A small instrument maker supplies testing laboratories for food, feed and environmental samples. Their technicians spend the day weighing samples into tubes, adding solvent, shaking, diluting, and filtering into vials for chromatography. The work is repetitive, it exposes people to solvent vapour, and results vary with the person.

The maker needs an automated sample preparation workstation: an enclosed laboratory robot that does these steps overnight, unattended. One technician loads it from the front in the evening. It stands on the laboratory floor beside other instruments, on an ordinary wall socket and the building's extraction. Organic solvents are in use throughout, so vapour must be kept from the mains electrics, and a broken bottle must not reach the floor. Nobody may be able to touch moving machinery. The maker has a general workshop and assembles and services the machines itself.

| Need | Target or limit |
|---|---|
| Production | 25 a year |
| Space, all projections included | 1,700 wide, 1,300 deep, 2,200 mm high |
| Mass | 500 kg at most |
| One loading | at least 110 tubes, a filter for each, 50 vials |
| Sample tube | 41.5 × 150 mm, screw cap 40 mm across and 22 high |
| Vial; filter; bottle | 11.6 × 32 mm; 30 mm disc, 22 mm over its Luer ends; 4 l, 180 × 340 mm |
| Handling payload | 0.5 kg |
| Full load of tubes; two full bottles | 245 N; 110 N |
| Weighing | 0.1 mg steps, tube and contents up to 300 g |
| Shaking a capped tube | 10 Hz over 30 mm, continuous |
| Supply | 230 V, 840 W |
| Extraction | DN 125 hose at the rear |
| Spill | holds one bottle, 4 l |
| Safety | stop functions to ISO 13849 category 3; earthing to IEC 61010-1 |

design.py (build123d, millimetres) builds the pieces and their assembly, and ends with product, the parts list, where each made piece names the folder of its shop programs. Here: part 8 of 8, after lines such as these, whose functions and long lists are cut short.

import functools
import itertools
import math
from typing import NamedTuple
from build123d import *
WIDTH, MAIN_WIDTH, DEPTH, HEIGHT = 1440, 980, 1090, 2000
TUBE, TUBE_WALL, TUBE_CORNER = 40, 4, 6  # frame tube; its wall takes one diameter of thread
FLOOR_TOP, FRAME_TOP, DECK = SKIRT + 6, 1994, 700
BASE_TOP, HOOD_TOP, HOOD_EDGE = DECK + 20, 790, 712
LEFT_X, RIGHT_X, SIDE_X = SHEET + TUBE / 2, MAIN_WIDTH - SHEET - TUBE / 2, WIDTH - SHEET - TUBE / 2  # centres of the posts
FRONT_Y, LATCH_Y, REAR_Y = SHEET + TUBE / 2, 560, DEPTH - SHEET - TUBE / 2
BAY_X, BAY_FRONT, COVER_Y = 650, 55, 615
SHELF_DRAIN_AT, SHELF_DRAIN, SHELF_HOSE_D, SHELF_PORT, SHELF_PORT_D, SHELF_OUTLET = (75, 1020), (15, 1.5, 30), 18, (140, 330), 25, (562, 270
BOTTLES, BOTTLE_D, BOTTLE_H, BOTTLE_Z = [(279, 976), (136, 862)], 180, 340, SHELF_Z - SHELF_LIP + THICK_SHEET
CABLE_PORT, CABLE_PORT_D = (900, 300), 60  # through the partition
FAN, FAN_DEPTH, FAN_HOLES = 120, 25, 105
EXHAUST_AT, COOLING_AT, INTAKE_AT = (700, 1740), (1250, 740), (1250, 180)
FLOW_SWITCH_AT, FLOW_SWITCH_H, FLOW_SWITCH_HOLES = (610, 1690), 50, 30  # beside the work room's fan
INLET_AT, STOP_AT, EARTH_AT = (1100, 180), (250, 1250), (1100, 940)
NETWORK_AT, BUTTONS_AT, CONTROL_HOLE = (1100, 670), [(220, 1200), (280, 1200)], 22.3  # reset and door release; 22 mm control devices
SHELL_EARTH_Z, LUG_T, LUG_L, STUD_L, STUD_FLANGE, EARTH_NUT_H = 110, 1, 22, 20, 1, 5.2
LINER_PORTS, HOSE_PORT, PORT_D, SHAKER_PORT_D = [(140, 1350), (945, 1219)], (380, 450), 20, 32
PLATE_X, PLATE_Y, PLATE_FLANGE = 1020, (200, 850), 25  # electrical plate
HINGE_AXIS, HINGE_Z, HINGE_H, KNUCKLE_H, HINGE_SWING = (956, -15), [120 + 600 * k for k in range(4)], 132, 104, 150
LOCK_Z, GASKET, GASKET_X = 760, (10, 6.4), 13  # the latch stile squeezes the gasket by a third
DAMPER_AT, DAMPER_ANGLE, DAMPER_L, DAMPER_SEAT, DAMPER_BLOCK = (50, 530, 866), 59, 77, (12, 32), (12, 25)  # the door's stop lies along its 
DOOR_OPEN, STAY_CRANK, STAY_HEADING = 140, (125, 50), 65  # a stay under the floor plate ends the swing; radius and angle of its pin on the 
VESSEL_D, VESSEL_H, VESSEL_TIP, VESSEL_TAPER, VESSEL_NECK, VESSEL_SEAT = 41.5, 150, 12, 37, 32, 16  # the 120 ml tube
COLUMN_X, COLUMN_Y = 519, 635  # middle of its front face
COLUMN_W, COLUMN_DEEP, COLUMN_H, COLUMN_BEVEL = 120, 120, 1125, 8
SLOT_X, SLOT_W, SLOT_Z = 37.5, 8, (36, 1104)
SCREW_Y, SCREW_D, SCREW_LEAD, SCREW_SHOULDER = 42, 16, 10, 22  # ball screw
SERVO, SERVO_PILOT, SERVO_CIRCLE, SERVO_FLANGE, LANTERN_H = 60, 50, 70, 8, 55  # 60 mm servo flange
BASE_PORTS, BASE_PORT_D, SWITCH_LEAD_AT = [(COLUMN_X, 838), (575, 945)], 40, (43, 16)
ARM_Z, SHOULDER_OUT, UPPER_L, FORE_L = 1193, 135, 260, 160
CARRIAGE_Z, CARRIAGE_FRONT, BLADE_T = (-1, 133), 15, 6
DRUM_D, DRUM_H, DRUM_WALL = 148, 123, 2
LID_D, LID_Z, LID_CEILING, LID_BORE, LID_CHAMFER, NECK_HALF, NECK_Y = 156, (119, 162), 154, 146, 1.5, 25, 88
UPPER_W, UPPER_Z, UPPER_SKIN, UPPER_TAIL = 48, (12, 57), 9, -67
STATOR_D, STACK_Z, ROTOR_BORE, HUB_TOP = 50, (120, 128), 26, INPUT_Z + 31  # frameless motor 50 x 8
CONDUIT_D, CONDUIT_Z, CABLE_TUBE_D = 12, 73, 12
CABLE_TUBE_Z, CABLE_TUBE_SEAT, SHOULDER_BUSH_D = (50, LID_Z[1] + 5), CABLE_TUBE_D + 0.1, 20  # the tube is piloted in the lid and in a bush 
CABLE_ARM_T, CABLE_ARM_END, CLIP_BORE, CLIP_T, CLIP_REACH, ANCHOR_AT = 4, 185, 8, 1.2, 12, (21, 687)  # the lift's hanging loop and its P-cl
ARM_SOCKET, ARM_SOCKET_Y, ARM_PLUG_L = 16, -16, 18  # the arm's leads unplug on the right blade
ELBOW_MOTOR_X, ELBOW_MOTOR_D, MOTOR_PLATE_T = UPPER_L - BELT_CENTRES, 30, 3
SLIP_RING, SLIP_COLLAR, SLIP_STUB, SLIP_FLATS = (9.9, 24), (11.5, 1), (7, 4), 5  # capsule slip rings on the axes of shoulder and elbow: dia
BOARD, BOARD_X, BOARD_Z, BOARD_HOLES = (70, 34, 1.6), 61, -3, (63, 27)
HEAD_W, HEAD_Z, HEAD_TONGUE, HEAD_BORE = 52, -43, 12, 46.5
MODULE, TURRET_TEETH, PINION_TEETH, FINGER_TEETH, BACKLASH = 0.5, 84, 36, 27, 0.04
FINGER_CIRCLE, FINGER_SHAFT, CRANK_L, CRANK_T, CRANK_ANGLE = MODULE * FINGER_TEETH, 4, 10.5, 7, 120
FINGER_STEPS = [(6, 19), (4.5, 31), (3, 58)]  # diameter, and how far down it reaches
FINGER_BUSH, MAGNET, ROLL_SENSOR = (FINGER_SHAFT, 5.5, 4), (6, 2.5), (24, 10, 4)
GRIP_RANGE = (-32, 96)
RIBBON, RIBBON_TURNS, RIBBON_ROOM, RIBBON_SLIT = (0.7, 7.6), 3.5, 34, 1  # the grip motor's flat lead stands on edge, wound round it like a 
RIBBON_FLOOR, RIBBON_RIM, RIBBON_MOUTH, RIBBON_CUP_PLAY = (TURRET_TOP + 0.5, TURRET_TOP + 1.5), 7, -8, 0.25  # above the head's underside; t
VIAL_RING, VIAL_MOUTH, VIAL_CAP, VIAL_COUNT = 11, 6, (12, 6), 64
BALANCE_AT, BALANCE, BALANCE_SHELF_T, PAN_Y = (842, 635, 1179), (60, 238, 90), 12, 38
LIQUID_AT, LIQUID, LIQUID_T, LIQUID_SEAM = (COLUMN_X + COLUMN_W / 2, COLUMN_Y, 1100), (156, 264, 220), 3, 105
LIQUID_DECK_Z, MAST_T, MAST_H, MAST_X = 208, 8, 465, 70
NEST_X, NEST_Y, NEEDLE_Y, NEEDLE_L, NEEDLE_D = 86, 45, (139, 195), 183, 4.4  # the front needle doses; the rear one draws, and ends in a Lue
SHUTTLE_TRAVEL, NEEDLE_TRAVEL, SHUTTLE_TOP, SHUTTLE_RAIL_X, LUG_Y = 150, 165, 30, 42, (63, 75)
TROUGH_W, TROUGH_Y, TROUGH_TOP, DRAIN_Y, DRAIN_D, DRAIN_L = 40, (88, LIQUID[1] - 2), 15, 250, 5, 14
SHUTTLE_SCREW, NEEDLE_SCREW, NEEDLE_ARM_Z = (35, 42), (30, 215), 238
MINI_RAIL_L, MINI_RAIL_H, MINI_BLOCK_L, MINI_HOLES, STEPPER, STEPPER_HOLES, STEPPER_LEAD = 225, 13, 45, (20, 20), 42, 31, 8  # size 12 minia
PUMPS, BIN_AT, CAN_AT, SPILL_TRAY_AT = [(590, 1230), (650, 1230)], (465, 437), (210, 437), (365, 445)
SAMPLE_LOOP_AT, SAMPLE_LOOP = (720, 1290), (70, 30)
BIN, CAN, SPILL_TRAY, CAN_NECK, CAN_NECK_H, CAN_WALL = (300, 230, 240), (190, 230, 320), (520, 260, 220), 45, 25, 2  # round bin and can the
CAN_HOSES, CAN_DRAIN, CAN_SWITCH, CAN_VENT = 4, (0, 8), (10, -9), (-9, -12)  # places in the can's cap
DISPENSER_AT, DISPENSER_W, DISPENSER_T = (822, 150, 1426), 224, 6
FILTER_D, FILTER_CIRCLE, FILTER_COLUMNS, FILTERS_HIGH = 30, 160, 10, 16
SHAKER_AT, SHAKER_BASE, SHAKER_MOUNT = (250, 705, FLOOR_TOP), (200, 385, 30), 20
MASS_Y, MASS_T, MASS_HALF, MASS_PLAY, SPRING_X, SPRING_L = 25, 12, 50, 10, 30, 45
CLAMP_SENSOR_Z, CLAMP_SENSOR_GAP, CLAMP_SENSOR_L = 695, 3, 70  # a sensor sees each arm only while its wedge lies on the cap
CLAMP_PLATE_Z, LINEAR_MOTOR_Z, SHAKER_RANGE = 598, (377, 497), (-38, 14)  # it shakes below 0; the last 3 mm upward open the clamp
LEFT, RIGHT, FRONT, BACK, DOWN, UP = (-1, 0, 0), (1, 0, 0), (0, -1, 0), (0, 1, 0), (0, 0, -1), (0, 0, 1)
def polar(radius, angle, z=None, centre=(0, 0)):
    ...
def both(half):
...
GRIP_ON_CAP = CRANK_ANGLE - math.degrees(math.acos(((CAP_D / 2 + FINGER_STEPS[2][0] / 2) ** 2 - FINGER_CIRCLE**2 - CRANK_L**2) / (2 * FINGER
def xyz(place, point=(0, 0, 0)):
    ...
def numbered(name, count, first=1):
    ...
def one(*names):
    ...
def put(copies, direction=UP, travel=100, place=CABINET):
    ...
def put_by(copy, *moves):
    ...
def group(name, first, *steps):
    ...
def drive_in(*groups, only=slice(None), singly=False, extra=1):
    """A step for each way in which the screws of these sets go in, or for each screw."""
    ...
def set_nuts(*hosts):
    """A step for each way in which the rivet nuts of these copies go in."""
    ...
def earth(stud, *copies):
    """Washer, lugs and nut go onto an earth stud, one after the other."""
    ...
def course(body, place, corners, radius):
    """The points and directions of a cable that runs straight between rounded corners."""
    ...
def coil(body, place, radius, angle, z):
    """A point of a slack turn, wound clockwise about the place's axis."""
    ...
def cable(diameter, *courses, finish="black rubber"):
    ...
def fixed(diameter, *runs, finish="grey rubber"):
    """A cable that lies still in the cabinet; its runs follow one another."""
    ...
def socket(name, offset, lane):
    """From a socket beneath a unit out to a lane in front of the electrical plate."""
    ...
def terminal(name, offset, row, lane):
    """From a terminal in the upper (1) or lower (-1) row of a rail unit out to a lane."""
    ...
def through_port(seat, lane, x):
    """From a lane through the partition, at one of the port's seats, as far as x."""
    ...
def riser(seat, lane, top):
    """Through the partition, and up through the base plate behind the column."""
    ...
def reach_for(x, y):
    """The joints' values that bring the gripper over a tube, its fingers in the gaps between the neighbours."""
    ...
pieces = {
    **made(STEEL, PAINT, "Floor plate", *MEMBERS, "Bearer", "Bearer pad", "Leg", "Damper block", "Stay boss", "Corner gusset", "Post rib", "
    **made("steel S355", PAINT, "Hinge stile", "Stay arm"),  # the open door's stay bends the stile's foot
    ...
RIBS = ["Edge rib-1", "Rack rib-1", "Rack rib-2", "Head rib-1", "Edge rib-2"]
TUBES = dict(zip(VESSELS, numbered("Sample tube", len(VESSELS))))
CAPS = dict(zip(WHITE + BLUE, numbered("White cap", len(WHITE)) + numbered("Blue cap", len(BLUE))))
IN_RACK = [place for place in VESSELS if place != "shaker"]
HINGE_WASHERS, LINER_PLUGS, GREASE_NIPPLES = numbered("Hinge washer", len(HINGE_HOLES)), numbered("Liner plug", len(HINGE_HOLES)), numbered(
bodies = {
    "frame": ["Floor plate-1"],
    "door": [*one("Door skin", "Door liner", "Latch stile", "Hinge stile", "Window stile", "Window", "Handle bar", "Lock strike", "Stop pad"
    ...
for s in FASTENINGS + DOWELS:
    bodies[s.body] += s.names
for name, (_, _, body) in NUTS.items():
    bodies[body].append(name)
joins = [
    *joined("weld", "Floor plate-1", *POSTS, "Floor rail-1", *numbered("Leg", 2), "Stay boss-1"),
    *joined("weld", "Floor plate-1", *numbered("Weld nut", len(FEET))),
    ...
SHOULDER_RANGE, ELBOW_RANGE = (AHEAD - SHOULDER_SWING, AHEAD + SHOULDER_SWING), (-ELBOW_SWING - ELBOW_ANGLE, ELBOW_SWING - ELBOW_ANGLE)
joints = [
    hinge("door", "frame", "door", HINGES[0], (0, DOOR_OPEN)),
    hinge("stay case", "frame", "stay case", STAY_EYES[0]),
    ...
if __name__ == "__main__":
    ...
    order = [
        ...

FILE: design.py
        group("magazine", "Lower disc-3", put(numbered("Filter guide", FILTER_COLUMNS), UP, 20), put("Upper disc-1", UP, 20), *drive_in(*GUIDE_SCREWS)),
        group("dispenser", "Dispenser plate-1", put("@wheel", UP, 50), *[put([f"Spindle bearing {ring} ring-{k}" for ring in ("inner", "outer")], DOWN, 40) for k in (1, 2)], put("Circlip-2", DOWN, 15),
              put("@carousel drive", DOWN, 45), *drive_in(CAROUSEL_HOUSING_SCREWS), *drive_in(CAROUSEL_SET_SCREW, extra=20), put("Lower disc-2", UP, 20),
              put(numbered("Filter", FILTER_COLUMNS), UP, 40),  # in use one turn of the carousel lets these ten down through the ring plate
              put(["Dispenser ring-1", *numbered("Standoff washer", 4)], UP, 40), put(numbered("Standoff", 4), UP, 10), *drive_in(STANDOFF_SCREWS), put(one("Ring plate", "Carousel spacer"), UP, 20), *drive_in(RING_SCREWS),
              put("@magazine", UP, 20), *drive_in(MAGAZINE_SCREWS), put(one("Drive box", "Filter slide"), DOWN, 130), *drive_in(DRIVE_BOX_SCREWS, SLIDE_SCREWS),
              put("Grommet-3", RIGHT, 10)),
        put(["@balance"], UP, 900), put(["@dispenser"], UP, 700), *drive_in(SHELF_TOP_SCREWS, DISPENSER_SCREWS, singly=True, extra=130),
        *[put(numbered("Filter", FILTER_COLUMNS, 1 + j * FILTER_COLUMNS), UP, 520) for j in range(1, FILTERS_HIGH)],
        put(numbered("Tray bracket", 2), LEFT, 20), *drive_in(TRAY_WALL_SCREWS),
        group("tray plate", "Tray plate-1", put(numbered("Tray pin", 2), UP, 10)), put("@tray plate", UP, 20), *drive_in(TRAY_TOP_SCREWS), put("Vial tray-1", UP, 30), put(numbered("Vial", VIAL_COUNT), UP, 25), put(numbered("Vial cap", VIAL_COUNT), UP, 10),
        put("Lamp-1", DOWN, 20), put("Guard lock-1", RIGHT, 20), *drive_in(LAMP_SCREWS, LOCK_SCREWS, extra=25), put("Door damper-1", DOWN, DAMPER_L, DAMPER), put("Damper nut-1", UP, 60, DAMPER),

        group("bottle shelf", "Bottle shelf-1", put("Shelf wall-1", DOWN, 30), put("Shelf rim-1", DOWN, 30), put(one("Shelf gusset", "Shelf drain"), DOWN, 10), *set_nuts("Shelf wall-1")),
        put("@bottle shelf", BACK, 500), *drive_in(SHELF_SIDE_SCREWS),
        group("rear panel", "Rear panel-1", put(["Fan-1", "Sample loop-1", *numbered("Syringe pump", 2)], FRONT, 20), put("Flow switch-1", FRONT, 20), put("Duct spigot-1", BACK, 10), *drive_in(FAN_SCREWS[0], PUMP_SCREWS, SAMPLE_LOOP_SCREWS, FLOW_SWITCH_SCREWS)),
        put("@rear panel", BACK, 130), *drive_in(REAR_SCREWS, SHELF_REAR_SCREWS),
        put("Left panel-1", LEFT, 50), *drive_in(LEFT_JAMB_SCREWS, LEFT_REAR_SCREWS), put("Door gasket-1", FRONT, 10), put("Catch plate-1", FRONT, 40), *drive_in(CATCH_PLATE_SCREWS),
        group("electrics", "Electrical plate-1", *set_nuts("Electrical plate-1"), put(one(*UNITS, "Mounting rail"), RIGHT, 20), *drive_in(*UNIT_SCREWS.values(), DIN_SCREWS), put([*one(*DIN_UNITS), "Contactor-2"], RIGHT, 20)),
        put(numbered("Plate spacer", 2), RIGHT, 15), put_by("@electrics", (0, 0, 5), (15, 0, 0), (0, 0, 900)), *earth(1), *drive_in(PLATE_SCREWS, PLATE_STAY_SCREWS, EARTH_SCREW),
        group("side shell", "Side shell-1", put("Earth stud-3", FRONT, 10)), put("@side shell", UP, 900), *drive_in(SHELL_FRONT_SCREWS, SHELL_REAR_SCREWS, SHELL_POST_SCREWS), put("Fan-2", FRONT, 20), *drive_in(FAN_SCREWS[1]), put(one("Mains inlet", "Network socket"), BACK, 50), put("Ring nut-3", FRONT, 35),
        *earth(2, "Earth lock washer-6", "Earth nut-1", "Earth lug-6", "Earth lock washer-7", "Earth nut-5"), *set_nuts("Side shell-1"),
        group("side lid", "Side lid-1", put("Earth stud-1", DOWN, 10), *earth(4, "Earth nut-3")), put("@side lid", UP, 30), *drive_in(SIDE_LID_SCREWS),
        group("service cover", "Service cover-1", put("Earth stud-2", LEFT, 10), *earth(5, "Earth nut-4")), put("@service cover", RIGHT, 30), *drive_in(SERVICE_SCREWS),
        *[put_by(bottle, (0, 0, 250), (0, -100, 0), (60, 0, 0), (0, -800, 0)) for bottle in ("Bottle-1", "Bottle-2")],
        group("waste", "Spill tray-1", put(one("Waste bin", "Waste can"), UP, SPILL_TRAY[2] + 10), put("Can cap-1")), put("@waste", FRONT, 600),

        group("rack", "Rack floor-1", put(numbered("Rack hanger", 4), UP, 20), put("Rack top-1", UP, 20), *drive_in(RACK_TOP_SCREWS, RACK_FLOOR_SCREWS), put("Rack end plate-1", RIGHT, 40), *drive_in(RACK_END_SCREWS)),
        group("hinge stile", "Hinge stile-1", put("Stay arm-1", DOWN, 10)),
        group("door", "Door skin-1", put(RIBS, BACK, 40), put("@hinge stile", RIGHT, 50), put("Latch stile-1", LEFT, 30, LATCH_STILE), put("Window stile-1", BACK, 30),
              *set_nuts(*RIBS, *one("Hinge stile", "Latch stile", "Window stile")),
              put_by("Window-1", polar(26, 36, 0), (0, 60, 0)), put(numbered("Handle post", 2), UP, 20, HANDLE), put("Handle bar-1", UP, 20, HANDLE), *drive_in(HANDLE_SCREWS),
              put(numbered("Hinge door leaf", 4), FRONT, 20), put(HINGE_WASHERS, BACK, 25), *drive_in(HINGE_DOOR_SCREWS), put("Door liner-1", polar(1, 45, 0), 50), *drive_in(*DOOR_LINER_SCREWS),
              put(one("Lock strike", "Stop pad", "Door catch"), BACK, 20, LATCH_STILE), *drive_in(STRIKE_SCREWS, STOP_PAD_SCREWS, CATCH_SCREWS), put("@rack", BACK, 100), *drive_in(HANGER_SCREWS, RACK_STILE_SCREWS),
              put(numbered("Rack back plate", 2), BACK, 10), *drive_in(BACK_PLATE_SCREWS),
              put([TUBES[place] for place in IN_RACK], UP, 130), put([CAPS[place] for place in IN_RACK], UP, 30)),
        put("@door", FRONT, 700), put(numbered("Hinge pin", 4), UP, HINGE_H),  # with its leaves still loose; the door comes off by its pins
        put(LINER_PLUGS, BACK, 5),  # once the door is set and its leaves are tight
        put([*one("Door stay case", "Door stay rod"), *numbered("Door stay ball", 2)], DOWN, 10), *drive_in(STAY_ANCHOR_SCREW, STAY_PIN_SCREW, extra=0),
        group("roof", "Roof-1", put("Roof fascia-1", DOWN, 10)), put("@roof", UP, 40), *drive_in(ROOF_SCREWS),
    ]

    # Rails. 100-240 V, 10 A: inlet, breaker, both supplies. Earth: inlet, the side shell's stud, terminal block; from there both supplies and a stud each on floor, right panel, side lid and service cover.
    #   48 V, 12.5 A: supply, two contactors in series, inrush limiter, terminal block; from there the lift drive, the shaker drive, both joint drives of the arm, and the shunt regulator, which burns the 35 W of a descent.
    #   24 V, 8.8 A: supply, terminal block; from there computer, safety relay, balance, lamp, fans and flow switch, and the drive relay.
    #   Switched 24 V, 8 A: drive relay, its own row of the terminal block; from there stepper drive, gripper board and both pumps.
    #   The arm has a fuse of its own on each rail in the terminal block, for its slip rings and plugs: 4 A on the 48 V, 2 A on the switched 24 V.
    # Lift motor with encoder and brake: lift drive, which also reads the limit switches. Linear motor: shaker drive.
    # Shoulder stator, Hall sensors and ring encoder: joint drive in the lid. Elbow motor and encoder: joint drive in the drum.
    # Roll motor and the turret's absolute angle sensor, grip motor and encoder: gripper board. Shuttle, needle and carousel steppers: stepper drive.
    # Drives and board hang on the computer's CAN bus, balance and pumps on its RS-485; both buses join the supply cores at the terminal block. The needles' level sensors, the shaker's two clamp sensors and the waste can's level switch go to inputs.
    # The shaker starts only while both clamp sensors see their arms.
    # The laboratory's PC reaches the computer through the network socket. The arm's leads part at the plug on the blade.
    # No lead is twisted: shoulder and elbow each have a slip ring. The shoulder's has three rings for each pole of the 48 V, two for each of the 24 V and two for CAN; the elbow's uses the last six.
    # The grip motor's lead is a high-flex polyurethane ribbon of six cores. It is bonded to the motor for a quarter turn and into its cup's slit, and runs on to the board as a bundle.
    # The flow switch's cores run in the lead of the work room's fan, and on from the terminal block to the safety relay.
    # Stop button, guard lock and flow switch: two channels of the safety relay. Each of its outputs drops one contactor; it also drops the drive relay, the drives' enable and with it the brake, and reports to the computer.
    # The mirror contacts of both contactors and of the drive relay lie in its feedback loop, so a welded contact bars the next reset (ISO 13849 category 3).
    # One push button resets the safety relay, the other asks for the door; each has four cores, for contact and lamp, which run on in the stop button's lead.
    # The side cabinet's fan blows in and the work room's fan out into the laboratory's extraction, so air passes the partition only away from the electrics.
    # Liquids: each pump's valve has a hose from a bottle, one to its needle and one to the waste can. The drawing needle's runs through the 10 ml loop, so no sample reaches valve or syringe.
    # The drip trough drains into the can, and the bottles' shelf into the spill tray, by their own fall.
    MOTOR_LEAD, EARTH, HOSE = "orange rubber", "green rubber", "clear"
    PLUG_Z, SHAKER_PLUG_Z = BASE_TOP - LANTERN_H - 110, FLOOR_TOP + sum(LINEAR_MOTOR_Z) / 2
    LOOP_Z, LOOP_Y, LOOP_TOP, CLIP_AXIS = 1092, CABLE_ARM_END + 20, 1500, CLIP_BORE / 2 + CLIP_T
    (DISPENSER_PORT_Y, DISPENSER_PORT_Z), (WALL_PORT_Y, WALL_PORT_Z) = LINER_PORTS
    TO_LID = [(SLOT_X, ARM_SOCKET_Y, ARM_SOCKET_TOP + ARM_PLUG_L), (SLOT_X, ARM_SOCKET_Y, 212), (0, -SHOULDER_OUT, 212), (0, -SHOULDER_OUT, LID_Z[1] + 6)]
    TO_ELBOW = [(DRUM_D / 2 - 8, 0, CONDUIT_Z), (130, 0, CONDUIT_Z), (204, 0, 118), (UPPER_L, 0, 118), (UPPER_L, 0, UPPER_Z[1] + 8)]
    SLIP_ENDS = (-SLIP_RING[1], SLIP_COLLAR[1] + SLIP_STUB[1])  # where the leads leave case and rotor
    RIBBON_Z, RIBBON_JOINT = HEAD_Z + RIBBON_FLOOR[1] + RIBBON[1] / 2, FORE_L - RIBBON_ROOM / 2
    SPIRAL = list(zip(spread(*RIBBON_R[::-1], round(8 * RIBBON_TURNS) + 1) + 2 * [RIBBON_R[0]], itertools.count(90, -45)))
    TO_LUGS = [[xyz(lug, at) for at in ((50, 0, 30), (50, 0, 2.5), (LUG_L, 0, 2.5))] for lug in EARTH_LUGS]
    REAR_SENSOR, FRONT_SENSOR = (xyz(place, (0, 0, CLAMP_SENSOR_L)) for place in CLAMP_SENSORS)
    TO_VALVES = [(x + 7, DEPTH - 100, z + 60) for x, z in PUMPS]
    LOOP_IN, LOOP_OUT = (xyz(SAMPLE_LOOP_PLACE, (0, SAMPLE_LOOP[0] / 2 - 2, z)) for z in (SAMPLE_LOOP[1] - 6, 6))

    def to_arm(seat, offset, x):
        """From the terminal block up the rear cover, down through the clip on the spine, round a loop that hangs in a U, and along the carriage to the arm's socket."""
        port, corner, anchor = (COLUMN_X + 3 * x, BASE_PORTS[0][1]), (COLUMN_X + 38 + x, COLUMN_Y + 236), (COLUMN_X + ANCHOR_AT[0] + x, COLUMN_Y + COLUMN_DEEP + CLIP_AXIS)
        on_arm, on_top, across = CARRIAGE_Z[1] + CABLE_ARM_T + CLIP_AXIS, CARRIAGE_Z[1] + CLIP_AXIS + x, Vector(COLUMN_X + x, COLUMN_Y + LOOP_Y) - Vector(*anchor)
        low = Vector(*anchor, LOOP_Z - across.length / 2) + across / 2
        return [*course("frame", CABINET, [*terminal("Terminal block", offset, 1, 130), *through_port(seat, 130, port[0] + 60), (*port, 420), (*port, 745), (*corner, 830), (*corner, LOOP_TOP), (*anchor, LOOP_TOP), (*anchor, LOOP_Z)], 20),
                *course("frame", CABINET, [low, low + across.normalized()], 0)[:1],
                *course("carriage", CARRIAGE, [(x, LOOP_Y, LOOP_Z - ARM_Z), (x, LOOP_Y, on_arm), (x, 96, on_arm), (SLOT_X, 56, on_top), (SLOT_X, ARM_SOCKET_Y + ARM_SOCKET / 2, on_top)], 20)]

    def from_can(at, low, across, up):
        """From a place in the waste can's cap through the lower cover's port, off its middle by so much."""
        (x, y), port_x, z = (CAN_AT[0] + at[0], CAN_AT[1] + at[1]), HOSE_PORT[0] + across, HOSE_PORT[1] + up
        return [(x, y, CAN_TOP + low), (x, y, z - 4), (port_x, COVER_Y - 70, z), (port_x, COVER_Y + 200, z)]

    cables = [
        fixed(7, [(INLET_AT[0], DEPTH - 45, INLET_AT[1] + 10), (INLET_AT[0] + 10, DIN_RAIL_AT[0] + DIN_UNITS["Breaker"][0], INLET_AT[1] + 10)], terminal("Breaker", 0, -1, 90)[::-1], finish="black rubber"),
        fixed(3, [(INLET_AT[0], DEPTH - 45, INLET_AT[1] - 12), (INLET_AT[0], DEPTH - 80, INLET_AT[1] - 12), (INLET_AT[0] + 50, DEPTH - 80, SHELL_EARTH_Z)], TO_LUGS[1], finish=EARTH),
        *[fixed(3, terminal("Terminal block", 30 + 7 * k, -1, 105 + 6 * k), [(PLATE_X + 105 + 6 * k, PLATE_Y[1] + 40, z)], lug, finish=EARTH) for k, (lug, z) in enumerate(zip([TO_LUGS[0], TO_LUGS[5], *TO_LUGS[2:5]], (130, 130, 170, 840, 200)))],
        *[fixed(3, terminal("Terminal block", offset, -1, 120), socket(name, -92, 120)[::-1], finish=EARTH) for name, offset in (("Supply 48 V", 16), ("Supply 24 V", 23))],
        fixed(6, terminal("Breaker", -9, 1, 150), socket("Supply 48 V", -80, 150)[::-1], finish="black rubber"),
        fixed(6, terminal("Breaker", 9, 1, 160), socket("Supply 24 V", -80, 160)[::-1], finish="black rubber"),
        fixed(6, socket("Supply 48 V", 80, 100), terminal("Contactor", 0, -1, 100)[::-1]),
        fixed(6, terminal("Contactor", -14, 1, 90), terminal("Contactor", SECOND_CONTACTOR + 14, 1, 90)[::-1]),
        fixed(6, terminal("Contactor", SECOND_CONTACTOR, -1, 110), terminal("Inrush limiter", 10, -1, 110)[::-1]),
        fixed(6, terminal("Inrush limiter", -12, 1, 90), terminal("Terminal block", -58, 1, 90)[::-1]),
        fixed(5, socket("Supply 24 V", 80, 100), terminal("Terminal block", -46, -1, 100)[::-1]),
        fixed(3, terminal("Safety relay", 12, 1, 80), terminal("Contactor", 0, 1, 80)[::-1]),
        fixed(3, terminal("Safety relay", 7, -1, 70), terminal("Contactor", SECOND_CONTACTOR - 14, -1, 70)[::-1]),
        *[fixed(2, terminal(*start, 62), terminal(*end, 62)[::-1]) for start, end in ((("Safety relay", 20, -1), ("Drive relay", -4, -1)), (("Drive relay", 8, -1), ("Contactor", -14, -1)),
                                                                                    (("Contactor", 14, -1), ("Contactor", SECOND_CONTACTOR + 14, -1)), (("Contactor", SECOND_CONTACTOR, 1), ("Safety relay", 8, 1)))],
        fixed(3, terminal("Safety relay", 19, 1, 95), terminal("Drive relay", 6, 1, 95)[::-1]),
        fixed(4, terminal("Terminal block", -38, -1, 90), terminal("Drive relay", 2, -1, 90)[::-1]),
        fixed(4, terminal("Drive relay", -5, 1, 105), terminal("Terminal block", -2, 1, 105)[::-1]),
        fixed(5, terminal("Terminal block", 10, 1, 115), socket("Shunt regulator", -45, 115)[::-1]),
        fixed(5, socket("Computer", -70, NETWORK_AT[0] - PLATE_X), [(NETWORK_AT[0], DEPTH - 30, NETWORK_AT[1])], finish="blue plastic"),
        *[fixed(4, [(RIGHT_X, STOP_AT[0] + side * 3, STOP_AT[1] - 11), (RIGHT_X, STOP_AT[0] + side * 3, z), (RIGHT_X, y - side * 11, z)]) for side, (y, z) in zip(both(1), BUTTONS_AT)],
        fixed(2.5, socket("Computer", 85, 300), through_port(10, 300, HOSE_PORT[0]), from_can(CAN_SWITCH, 12, 0, -5.5)[::-1]),
        fixed(2.5, socket("Computer", -30, 310), through_port(11, 310, REAR_SENSOR[0]), [(REAR_SENSOR[0], CABLE_PORT[0], REAR_SENSOR[2]), REAR_SENSOR]),
        fixed(2.5, socket("Computer", 28, 320), through_port(12, 320, SHAKER_AT[0] - 85), [(SHAKER_AT[0] - 85, y, FRONT_SENSOR[2]) for y in (CABLE_PORT[0], FRONT_SENSOR[1] - 10)], [xyz(CLAMP_SENSORS[1], (0, 0, CLAMP_SENSOR_L + 10)), FRONT_SENSOR]),
        fixed(4, terminal("Terminal block", -58, -1, 80), terminal("Safety relay", 14, -1, 80)[::-1]),
        *[fixed(3, terminal("Safety relay", offset, 1, 85), socket(name, -15, 85)[::-1]) for name, offset in (("Lift drive", -18), ("Shaker drive", -4), ("Stepper drive", 4), ("Computer", -11))],
        fixed(4, socket("Computer", 10, 140), terminal("Terminal block", -8, 1, 140)[::-1]),
        *[fixed(5, terminal("Terminal block", offset, 1, lane), socket(name, -45, lane)[::-1]) for name, offset, lane in (("Lift drive", -48, 110), ("Shaker drive", -38, 100), ("Stepper drive", -28, 100), ("Computer", -18, 120))],
        *[fixed(3, socket(first, 45, 75), socket(second, -30, 75)[::-1]) for first, second in (("Computer", "Lift drive"), ("Lift drive", "Shaker drive"), ("Shaker drive", "Stepper drive"))],
        fixed(4, terminal("Terminal block", 58, 1, 100), [(PLATE_X + 100, DEPTH - 14, COOLING_AT[1]), (COOLING_AT[0] - FAN / 2, DEPTH - 14, COOLING_AT[1])]),
        fixed(8, socket("Lift drive", 0, 170), through_port(13, 170, COLUMN_X + 80), [(COLUMN_X, 830, PLUG_Z), (COLUMN_X, COLUMN_Y + SCREW_Y + 44, PLUG_Z)], finish=MOTOR_LEAD),
        fixed(2.5, socket("Lift drive", 25, 180), through_port(17, 180, COLUMN_X + 120), [(COLUMN_X + SWITCH_LEAD_AT[0], 800, 600)],
              [xyz(COLUMN, at) for at in ((*SWITCH_LEAD_AT, -120), (*SWITCH_LEAD_AT, 42), (18, 12.2, 42), (18, 12.2, SENSOR_Z[0] - 7))]),
        fixed(2.5, [xyz(COLUMN, (0, 12.2, z)) for z in (SENSOR_Z[0] + 7, SENSOR_Z[1] - 7)]),
        cable(6, course("frame", CABINET, [*socket("Shaker drive", 0, 190), *through_port(14, 190, SHAKER_AT[0]), (SHAKER_AT[0], CABLE_PORT[0], SHAKER_PLUG_Z - 130)], 24),
              course("counter-mass", SHAKER, [(0, y, SHAKER_PLUG_Z - FLOOR_TOP) for y in (80, MASS_Y)], 0), finish=MOTOR_LEAD),
        fixed(4, terminal("Safety relay", 0, -1, 200), through_port(18, 200, 56), [(56, CABLE_PORT[0], DECK + 5.5), (56, COVER_Y - 8, DECK + 5.5), (56, LATCH_Y + 18, LOCK_Z - 38)]),
        fixed(6, terminal("Safety relay", -14, -1, 210), riser(0, 210, WALL_PORT_Z - 4), [(RIGHT_X, WALL_PORT_Y, WALL_PORT_Z - 4), (RIGHT_X, 400, STOP_AT[1]), (RIGHT_X, STOP_AT[0] + 11, STOP_AT[1])]),
        fixed(4, socket("Stepper drive", 0, 220), riser(1, 220, WALL_PORT_Z + 4),
              [(RIGHT_X, WALL_PORT_Y, WALL_PORT_Z + 4), (RIGHT_X, 600, DISPENSER_PORT_Z), (RIGHT_X, DISPENSER_PORT_Y, DISPENSER_PORT_Z), (DISPENSER_AT[0] + 50, DISPENSER_PORT_Y, DISPENSER_PORT_Z), xyz(CAROUSEL_MOTOR, (STEPPER / 2, -10, -42))]),
        fixed(4, socket("Stepper drive", 20, 230), riser(2, 230, 1040), [xyz(STEPPERS[0], (0, y, -30)) for y in (-55, -STEPPER / 2)]),

        fixed(4, socket("Stepper drive", 40, 240), riser(3, 240, LIQUID_AT[2] + 140), [xyz(LIQUID_MODULE, at) for at in ((30, LIQUID[1] + 30, 140), (*NEEDLE_SCREW, 140), (*NEEDLE_SCREW, LIQUID_DECK_Z - 40))]),
        fixed(4, terminal("Terminal block", 28, 1, 250), riser(9, 250, WALL_PORT_Z + 20), [(BALANCE_AT[0], WALL_PORT_Y - 10, WALL_PORT_Z + 20), (BALANCE_AT[0], BALANCE_AT[1] + BALANCE[1], WALL_PORT_Z + 20)]),
        *[fixed(4, terminal("Terminal block", 38 + 10 * k, 1, 260), riser(4 + k, 260, 1000), [(x, DEPTH - 40, 1100), (x, DEPTH - 40, z - 63)]) for k, (x, z) in enumerate(PUMPS)],
        fixed(4, terminal("Terminal block", -30, -1, 270), riser(6, 270, FRAME_TOP - TUBE - 7), [(BASE_PORTS[1][0], LATCH_Y + 15, FRAME_TOP - TUBE - 7)]),
        fixed(5, terminal("Terminal block", -18, -1, 280), riser(7, 280, EXHAUST_AT[1]), [(BASE_PORTS[1][0], DEPTH - 14, EXHAUST_AT[1]), (EXHAUST_AT[0] - FAN / 2, DEPTH - 14, EXHAUST_AT[1])]),
        fixed(3, [(EXHAUST_AT[0] - FAN / 2, DEPTH - 14, EXHAUST_AT[1] - 8), (FLOW_SWITCH_AT[0], DEPTH - 14, EXHAUST_AT[1] - 8), (FLOW_SWITCH_AT[0], DEPTH - 14, FLOW_SWITCH_AT[1] + FLOW_SWITCH_H / 2)]),
        cable(2, course("frame", CABINET, [*socket("Computer", 70, 290), *riser(8, 290, 1600)], 10),
              course("needle arm", LIQUID_MODULE, [(*PROBES_AT[0], NEEDLE_ARM_Z + z) for z in (130, 66)], 0), finish="white plastic"),
        cable(2, course("needle arm", LIQUID_MODULE, [(x, y + side * 3, NEEDLE_ARM_Z + 62) for (x, y), side in zip(PROBES_AT, (1, -1))], 0), finish="white plastic"),
        *[cable(1.2, course("needle arm", LIQUID_MODULE, [(x - 3, y, NEEDLE_ARM_Z + 56), (NEST_X + 4.5, needle_y, NEEDLE_ARM_Z + 56)], 0), finish="white plastic") for (x, y), needle_y in zip(PROBES_AT, NEEDLE_Y)],
        fixed(2, [TO_VALVES[1], (*TO_VALVES[1][:2], LOOP_IN[2] + 40), (*LOOP_IN[:2], LOOP_IN[2] + 40), LOOP_IN], finish=HOSE),
        *[cable(2, course("frame", CABINET, [start, (*start[:2], 1600)], 0), course("needle arm", place, [(0, 0, 130), (0, 0, 66)], 0), finish=HOSE) for start, place in zip((TO_VALVES[0], LOOP_OUT), NEEDLES)],
        *[fixed(3, [(bx + 9, by + 18, BOTTLE_Z + BOTTLE_H - 10), (bx + 45, DEPTH - 14, BOTTLE_Z + BOTTLE_H - 10), (bx + 45, DEPTH - 14, z + 100 + bx / 20), (x - 45, DEPTH - 14, z + 100 + bx / 20), (x - 7, DEPTH - 100, z + 100), (x - 7, DEPTH - 100, z + 60)],
                finish=HOSE) for (bx, by), (x, z) in zip(BOTTLES, PUMPS)],
        *[fixed(3, [*from_can((side, 0), -50, side, -2.5),
                    (BASE_PORTS[1][0] + side, BASE_PORTS[1][1], 600), (BASE_PORTS[1][0] + side, BASE_PORTS[1][1], 1080),
                    (x, DEPTH - 125, 1120), (x, DEPTH - 125, z + 45), (x, DEPTH - 111.5, z + 45)], finish=HOSE) for side, (x, z) in zip(both(CAN_HOSES), PUMPS)],
        fixed(DRAIN_D + 2, from_can(CAN_DRAIN, -50, 0, 3.5), [(BASE_PORTS[1][0], BASE_PORTS[1][1] + 6, z) for z in (600, 960)], [xyz(LIQUID_MODULE, (NEST_X, DRAIN_Y, z)) for z in (-55, -DRAIN_L)], finish=HOSE),
        cable(SHELF_HOSE_D, course("frame", CABINET, [(*SHELF_DRAIN_AT, z) for z in (BOTTLE_Z - SHELF_DRAIN[2], 520)] + [(SHELF_PORT[0], y, SHELF_PORT[1]) for y in (780, SHELF_OUTLET[0])] + [(SHELF_PORT[0], *SHELF_OUTLET)], 55), finish=HOSE),
        cable(CONDUIT_D, course("carriage", CARRIAGE, TO_LID, 38)),
        cable(CONDUIT_D, course("drum", DRUM, TO_ELBOW, 42)),
        cable(3, to_arm(15, 4, 2.5)),
        cable(5, to_arm(16, 16, -1.5)),
        cable(3, course("carriage", CARRIAGE, TO_LID, 38), course("carriage", SHOULDER, [(0, 0, LID_Z[1]), (0, 0, LID_CEILING - 6.5), (0, -42, LID_CEILING - 6.5)], 10.5)),
        cable(5, course("carriage", CARRIAGE, TO_LID, 38), course("carriage", SHOULDER, [(0, 0, LID_CEILING), (0, 0, CABLE_TUBE_Z[0] - SLIP_ENDS[0])], 0)),
        cable(3.5, course("drum", DRUM, [(0, 0, CABLE_TUBE_Z[0] - SLIP_ENDS[1]), (0, 0, 29), (0, 44, 24)], 14)),
        cable(2.5, course("carriage", SHOULDER, [(3, -42, 146), (3, -21.8, 146), (3, -21.8, STACK_Z[1] + 6.5)], 9)),
        cable(1.5, course("carriage", SHOULDER, [(-5.5, 16, 146), (-15, 16, 146), (-15, -14, 146), (-3, -22, 146), (-3, -42, 146)], 6)),
        cable(3, course("drum", DRUM, [(-12, 48, 24), (-12, 48, 110), (ELBOW_MOTOR_X, 35, 110), (ELBOW_MOTOR_X, ELBOW_MOTOR_D / 2, 110)], 12)),
        cable(4.5, course("drum", DRUM, [(12, 48, 24), (12, 48, CONDUIT_Z), (47, 32, CONDUIT_Z), (47, 0, CONDUIT_Z), (DRUM_D / 2 - 10, 0, CONDUIT_Z)], 16),
              course("drum", DRUM, [*TO_ELBOW[:-1], (UPPER_L, 0, COLLAR_SEAT + SLIP_ENDS[1])], 42)),
        cable(3.5, course("forearm", FOREARM, [(0, 0, COLLAR_SEAT + SLIP_ENDS[0]), (0, 0, -10), (BOARD_X - BOARD[0] / 2 + 2, 0, -10)], 16)),
        cable(2.5, course("forearm", FOREARM, [(BOARD_X + 30, 9, -9), (102, 12.5, -18), (126, 12.5, -18), (126, 15, -1), (138, 7.5, 2)], 9)),
        cable(1.2, course("forearm", FOREARM, [(138, 7.5, 2), (143, 8, 6), (FORE_L - ROLL_SENSOR[0] / 2, 3, 6.5)], 4)),
        cable(2, course("forearm", FOREARM, [(BOARD_X + 30, -5, -9), (102, 15, -18), (124, 15, -18), (124, RIBBON_R[1], RIBBON_Z), (RIBBON_JOINT, RIBBON_R[1], RIBBON_Z)], 7)),
        cable(RIBBON[0], course("forearm", FOREARM, [(x, RIBBON_R[1], RIBBON_Z) for x in (RIBBON_JOINT, FORE_L + RIBBON_MOUTH)], 0),
              [coil(body, HEAD_AXIS, radius, angle, RIBBON_Z - HEAD_Z) for body, marks in (("forearm", SPIRAL[:-3]), ("turret", SPIRAL[-3:])) for radius, angle in marks], finish="grey rubber"),
    ]

    AT_CAP, GRIP_OPEN = round(VESSEL_Z + VESSEL_H - PICK_DEPTH - (ARM_Z + HEAD_Z - 0.5 - CRANK_T - FINGER_STEPS[2][1]), 1), GRIP_RANGE[1] - 4
    show = [
        {"move": {**reach_for(*RACK_PLACES[PICKED]), "grip": GRIP_OPEN, "lift": -60, "needle lift": NEEDLE_TRAVEL}, "seconds": 1.3},
        {"move": {"lift": AT_CAP, "shuttle": NEEDLE_Y[0] - NEST_Y, "shaker": -30}, "seconds": 0.6},
        {"move": {"grip": GRIP_ON_CAP, "shaker": 0}, "seconds": 0.3},
        {"move": {"lift": AT_CAP + PICK_LIFT, "tube": PICK_LIFT, "shaker": -30, "carousel": 9}, "seconds": 0.8},
        {"move": {"lift": AT_CAP, "tube": 0, "shaker": 0, "shuttle": 0}, "seconds": 0.8},
        {"move": {"grip": GRIP_OPEN}, "seconds": 0.2},
        {"move": {"lift": -60, "needle lift": 100}, "seconds": 0.4},
        {"move": {"lift": 330, "shoulder": 30, "elbow": -60, "roll": -90, "grip": 0, "needle lift": 0}, "seconds": 1.6},
    ]

    product = {
        "name": "Automated sample preparation workstation",
        "yearly": 25,
        "pieces": pieces,
        "bodies": bodies,
        "joins": joins,
        "joints": joints,
        "stops": [
            {"joint": "door", "at": 0, "between": ["Stop pad-1", "Door damper-1"]},
            {"joint": "tube", "at": 0, "between": [TUBES[PICKED], "Rack floor-1"]},
            {"joint": "door", "at": DOOR_OPEN, "between": ["Door stay rod-1", "Door stay case-1"]},
            *[{"joint": "lift", "at": end, "between": ["Carriage-1", f"Lift buffer-{k + 1}"]} for k, end in enumerate(LIFT_RANGE)],
            *[{"joint": "shoulder", "at": end, "between": [screw, "Shoulder stop-1"]} for end, screw in zip(SHOULDER_RANGE, SHOULDER_STOPS.names)],
            *[{"joint": "elbow", "at": end, "between": [*ELBOW_STOP.names, "Elbow stop-1"]} for end in ELBOW_RANGE],
            *[{"joint": joint, "at": end, "between": [f"Miniature block-{k + 1}", screw]}
              for k, (joint, travel, stops) in enumerate((("shuttle", SHUTTLE_TRAVEL, SHUTTLE_STOPS), ("needle lift", NEEDLE_TRAVEL, NEEDLE_STOPS))) for end, screw in zip((0, travel), stops.names)],
            {"joint": "counter-mass", "at": -MASS_PLAY, "between": ["Counter-mass-1", "Shaker foot-1"]},
            {"joint": "counter-mass", "at": MASS_PLAY, "between": ["Counter-mass-1", "Clamping plate-1"]},
        ],
        "loops": [{"between": ["stay rod", "door"], "at": xyz(STAY_EYES[1]), "axis": list(UP)}],
        "couples": [
            {"follows": "lift screw", "drive": "lift", "ratio": -360 / SCREW_LEAD, "between": ["Ball screw-1", "Ball nut-1"], "unit": True},
            {"follows": "shoulder rotor", "drive": "shoulder", "ratio": -100, "between": ["Reducer input-1", "Reducer output-1"], "unit": True},
            {"follows": "elbow rotor", "drive": "elbow", "between": ["Motor pulley-1", "Elbow pulley-1"], "belt": "Belt-1"},
            {"follows": "roll rotor", "drive": "roll", "ratio": -TURRET_TEETH / PINION_TEETH, "between": ["Pinion-1", "Turret-1"]},
            *[{"follows": f"finger {k}", "drive": "grip", "ratio": -1, "between": [f"Finger gear-{k}", "Sun gear-1"]} for k in (1, 2, 3)],
            {"follows": "shuttle screw", "drive": "shuttle", "ratio": -360 / STEPPER_LEAD, "between": ["Lead screw-1", "Lead nut-1"], "unit": True},
            {"follows": "needle screw", "drive": "needle lift", "ratio": -360 / STEPPER_LEAD, "between": ["Lead screw-2", "Lead nut-2"], "unit": True},
        ],
        "followers": [{"joint": f"clamp arm {k}", "between": [f"Clamp arm-{k}", f"Release pin-{k}"], "toward": -1} for k in (1, 2)],
        "springs": [*[{"copy": f"Mass spring-{k + 1}", "from": ["frame", xyz(place)], "to": ["counter-mass", xyz(place, (0, 0, SPRING_L))]} for k, place in enumerate(MASS_SPRINGS)],
                    *[{"copy": f"Clamp spring-{k + 1}", "from": ["slider", xyz(place)], "to": [f"clamp arm {k + 1}", xyz(place, (0, 0, CLAMP_SPRING_Z[1] - CLAMP_SPRING_Z[0]))]} for k, place in enumerate(CLAMP_SPRINGS)]],
        "drives": [
            {"joint": "lift", "by": one("Lift motor", "Lift motor shaft"), "rated": 360, "peak": 1000, "speed": 300, "brake": True},
            {"joint": "shoulder", "by": one("Shoulder stator", "Shoulder rotor"), "rated": 7.8, "peak": 28, "speed": 150},
            {"joint": "elbow", "by": one("Elbow motor", "Elbow motor shaft"), "rated": 3.5, "peak": 4.2, "speed": 200},
            {"joint": "roll", "by": one("Roll motor", "Roll motor shaft"), "rated": 0.6, "peak": 0.9, "speed": 360},
            {"joint": "grip", "by": one("Grip motor", "Grip motor shaft"), "rated": 0.25, "peak": 0.4, "speed": 270},
            {"joint": "shuttle", "by": ["Stepper-1", "Lead screw-1"], "rated": 80, "peak": 110, "speed": 100},
            {"joint": "needle lift", "by": ["Stepper-2", "Lead screw-2"], "rated": 80, "peak": 110, "speed": 100},
            {"joint": "carousel", "by": one("Carousel motor", "Carousel motor shaft"), "rated": 2, "peak": 4, "speed": 30},
            {"joint": "shaker", "by": one("Linear motor", "Slider"), "rated": 60, "peak": 250, "speed": 2400},
        ],
        "tools": [{"on": "Turret floor-1", "at": xyz(TURRET, (0, 0, -55)), "payload_kg": 0.5}],
        "carries": [{"on": ["Bottle shelf-1"], "newtons": 110}, {"on": ["Rack floor-1"], "newtons": 245}],
        "cables": cables,
        "order": order,
        "show": show,
        "spec": {"size": [WIDTH, 1130, HEIGHT], "grams": 426000, "volts": 230, "watts": 840,
                 "flows": [{"of": "water", "bar": 3, "in": xyz(place, (0, 0, 64)), "out": xyz(place, (0, 0, -NEEDLE_L - 16)), "bore": 1} for place in NEEDLES]},
    }
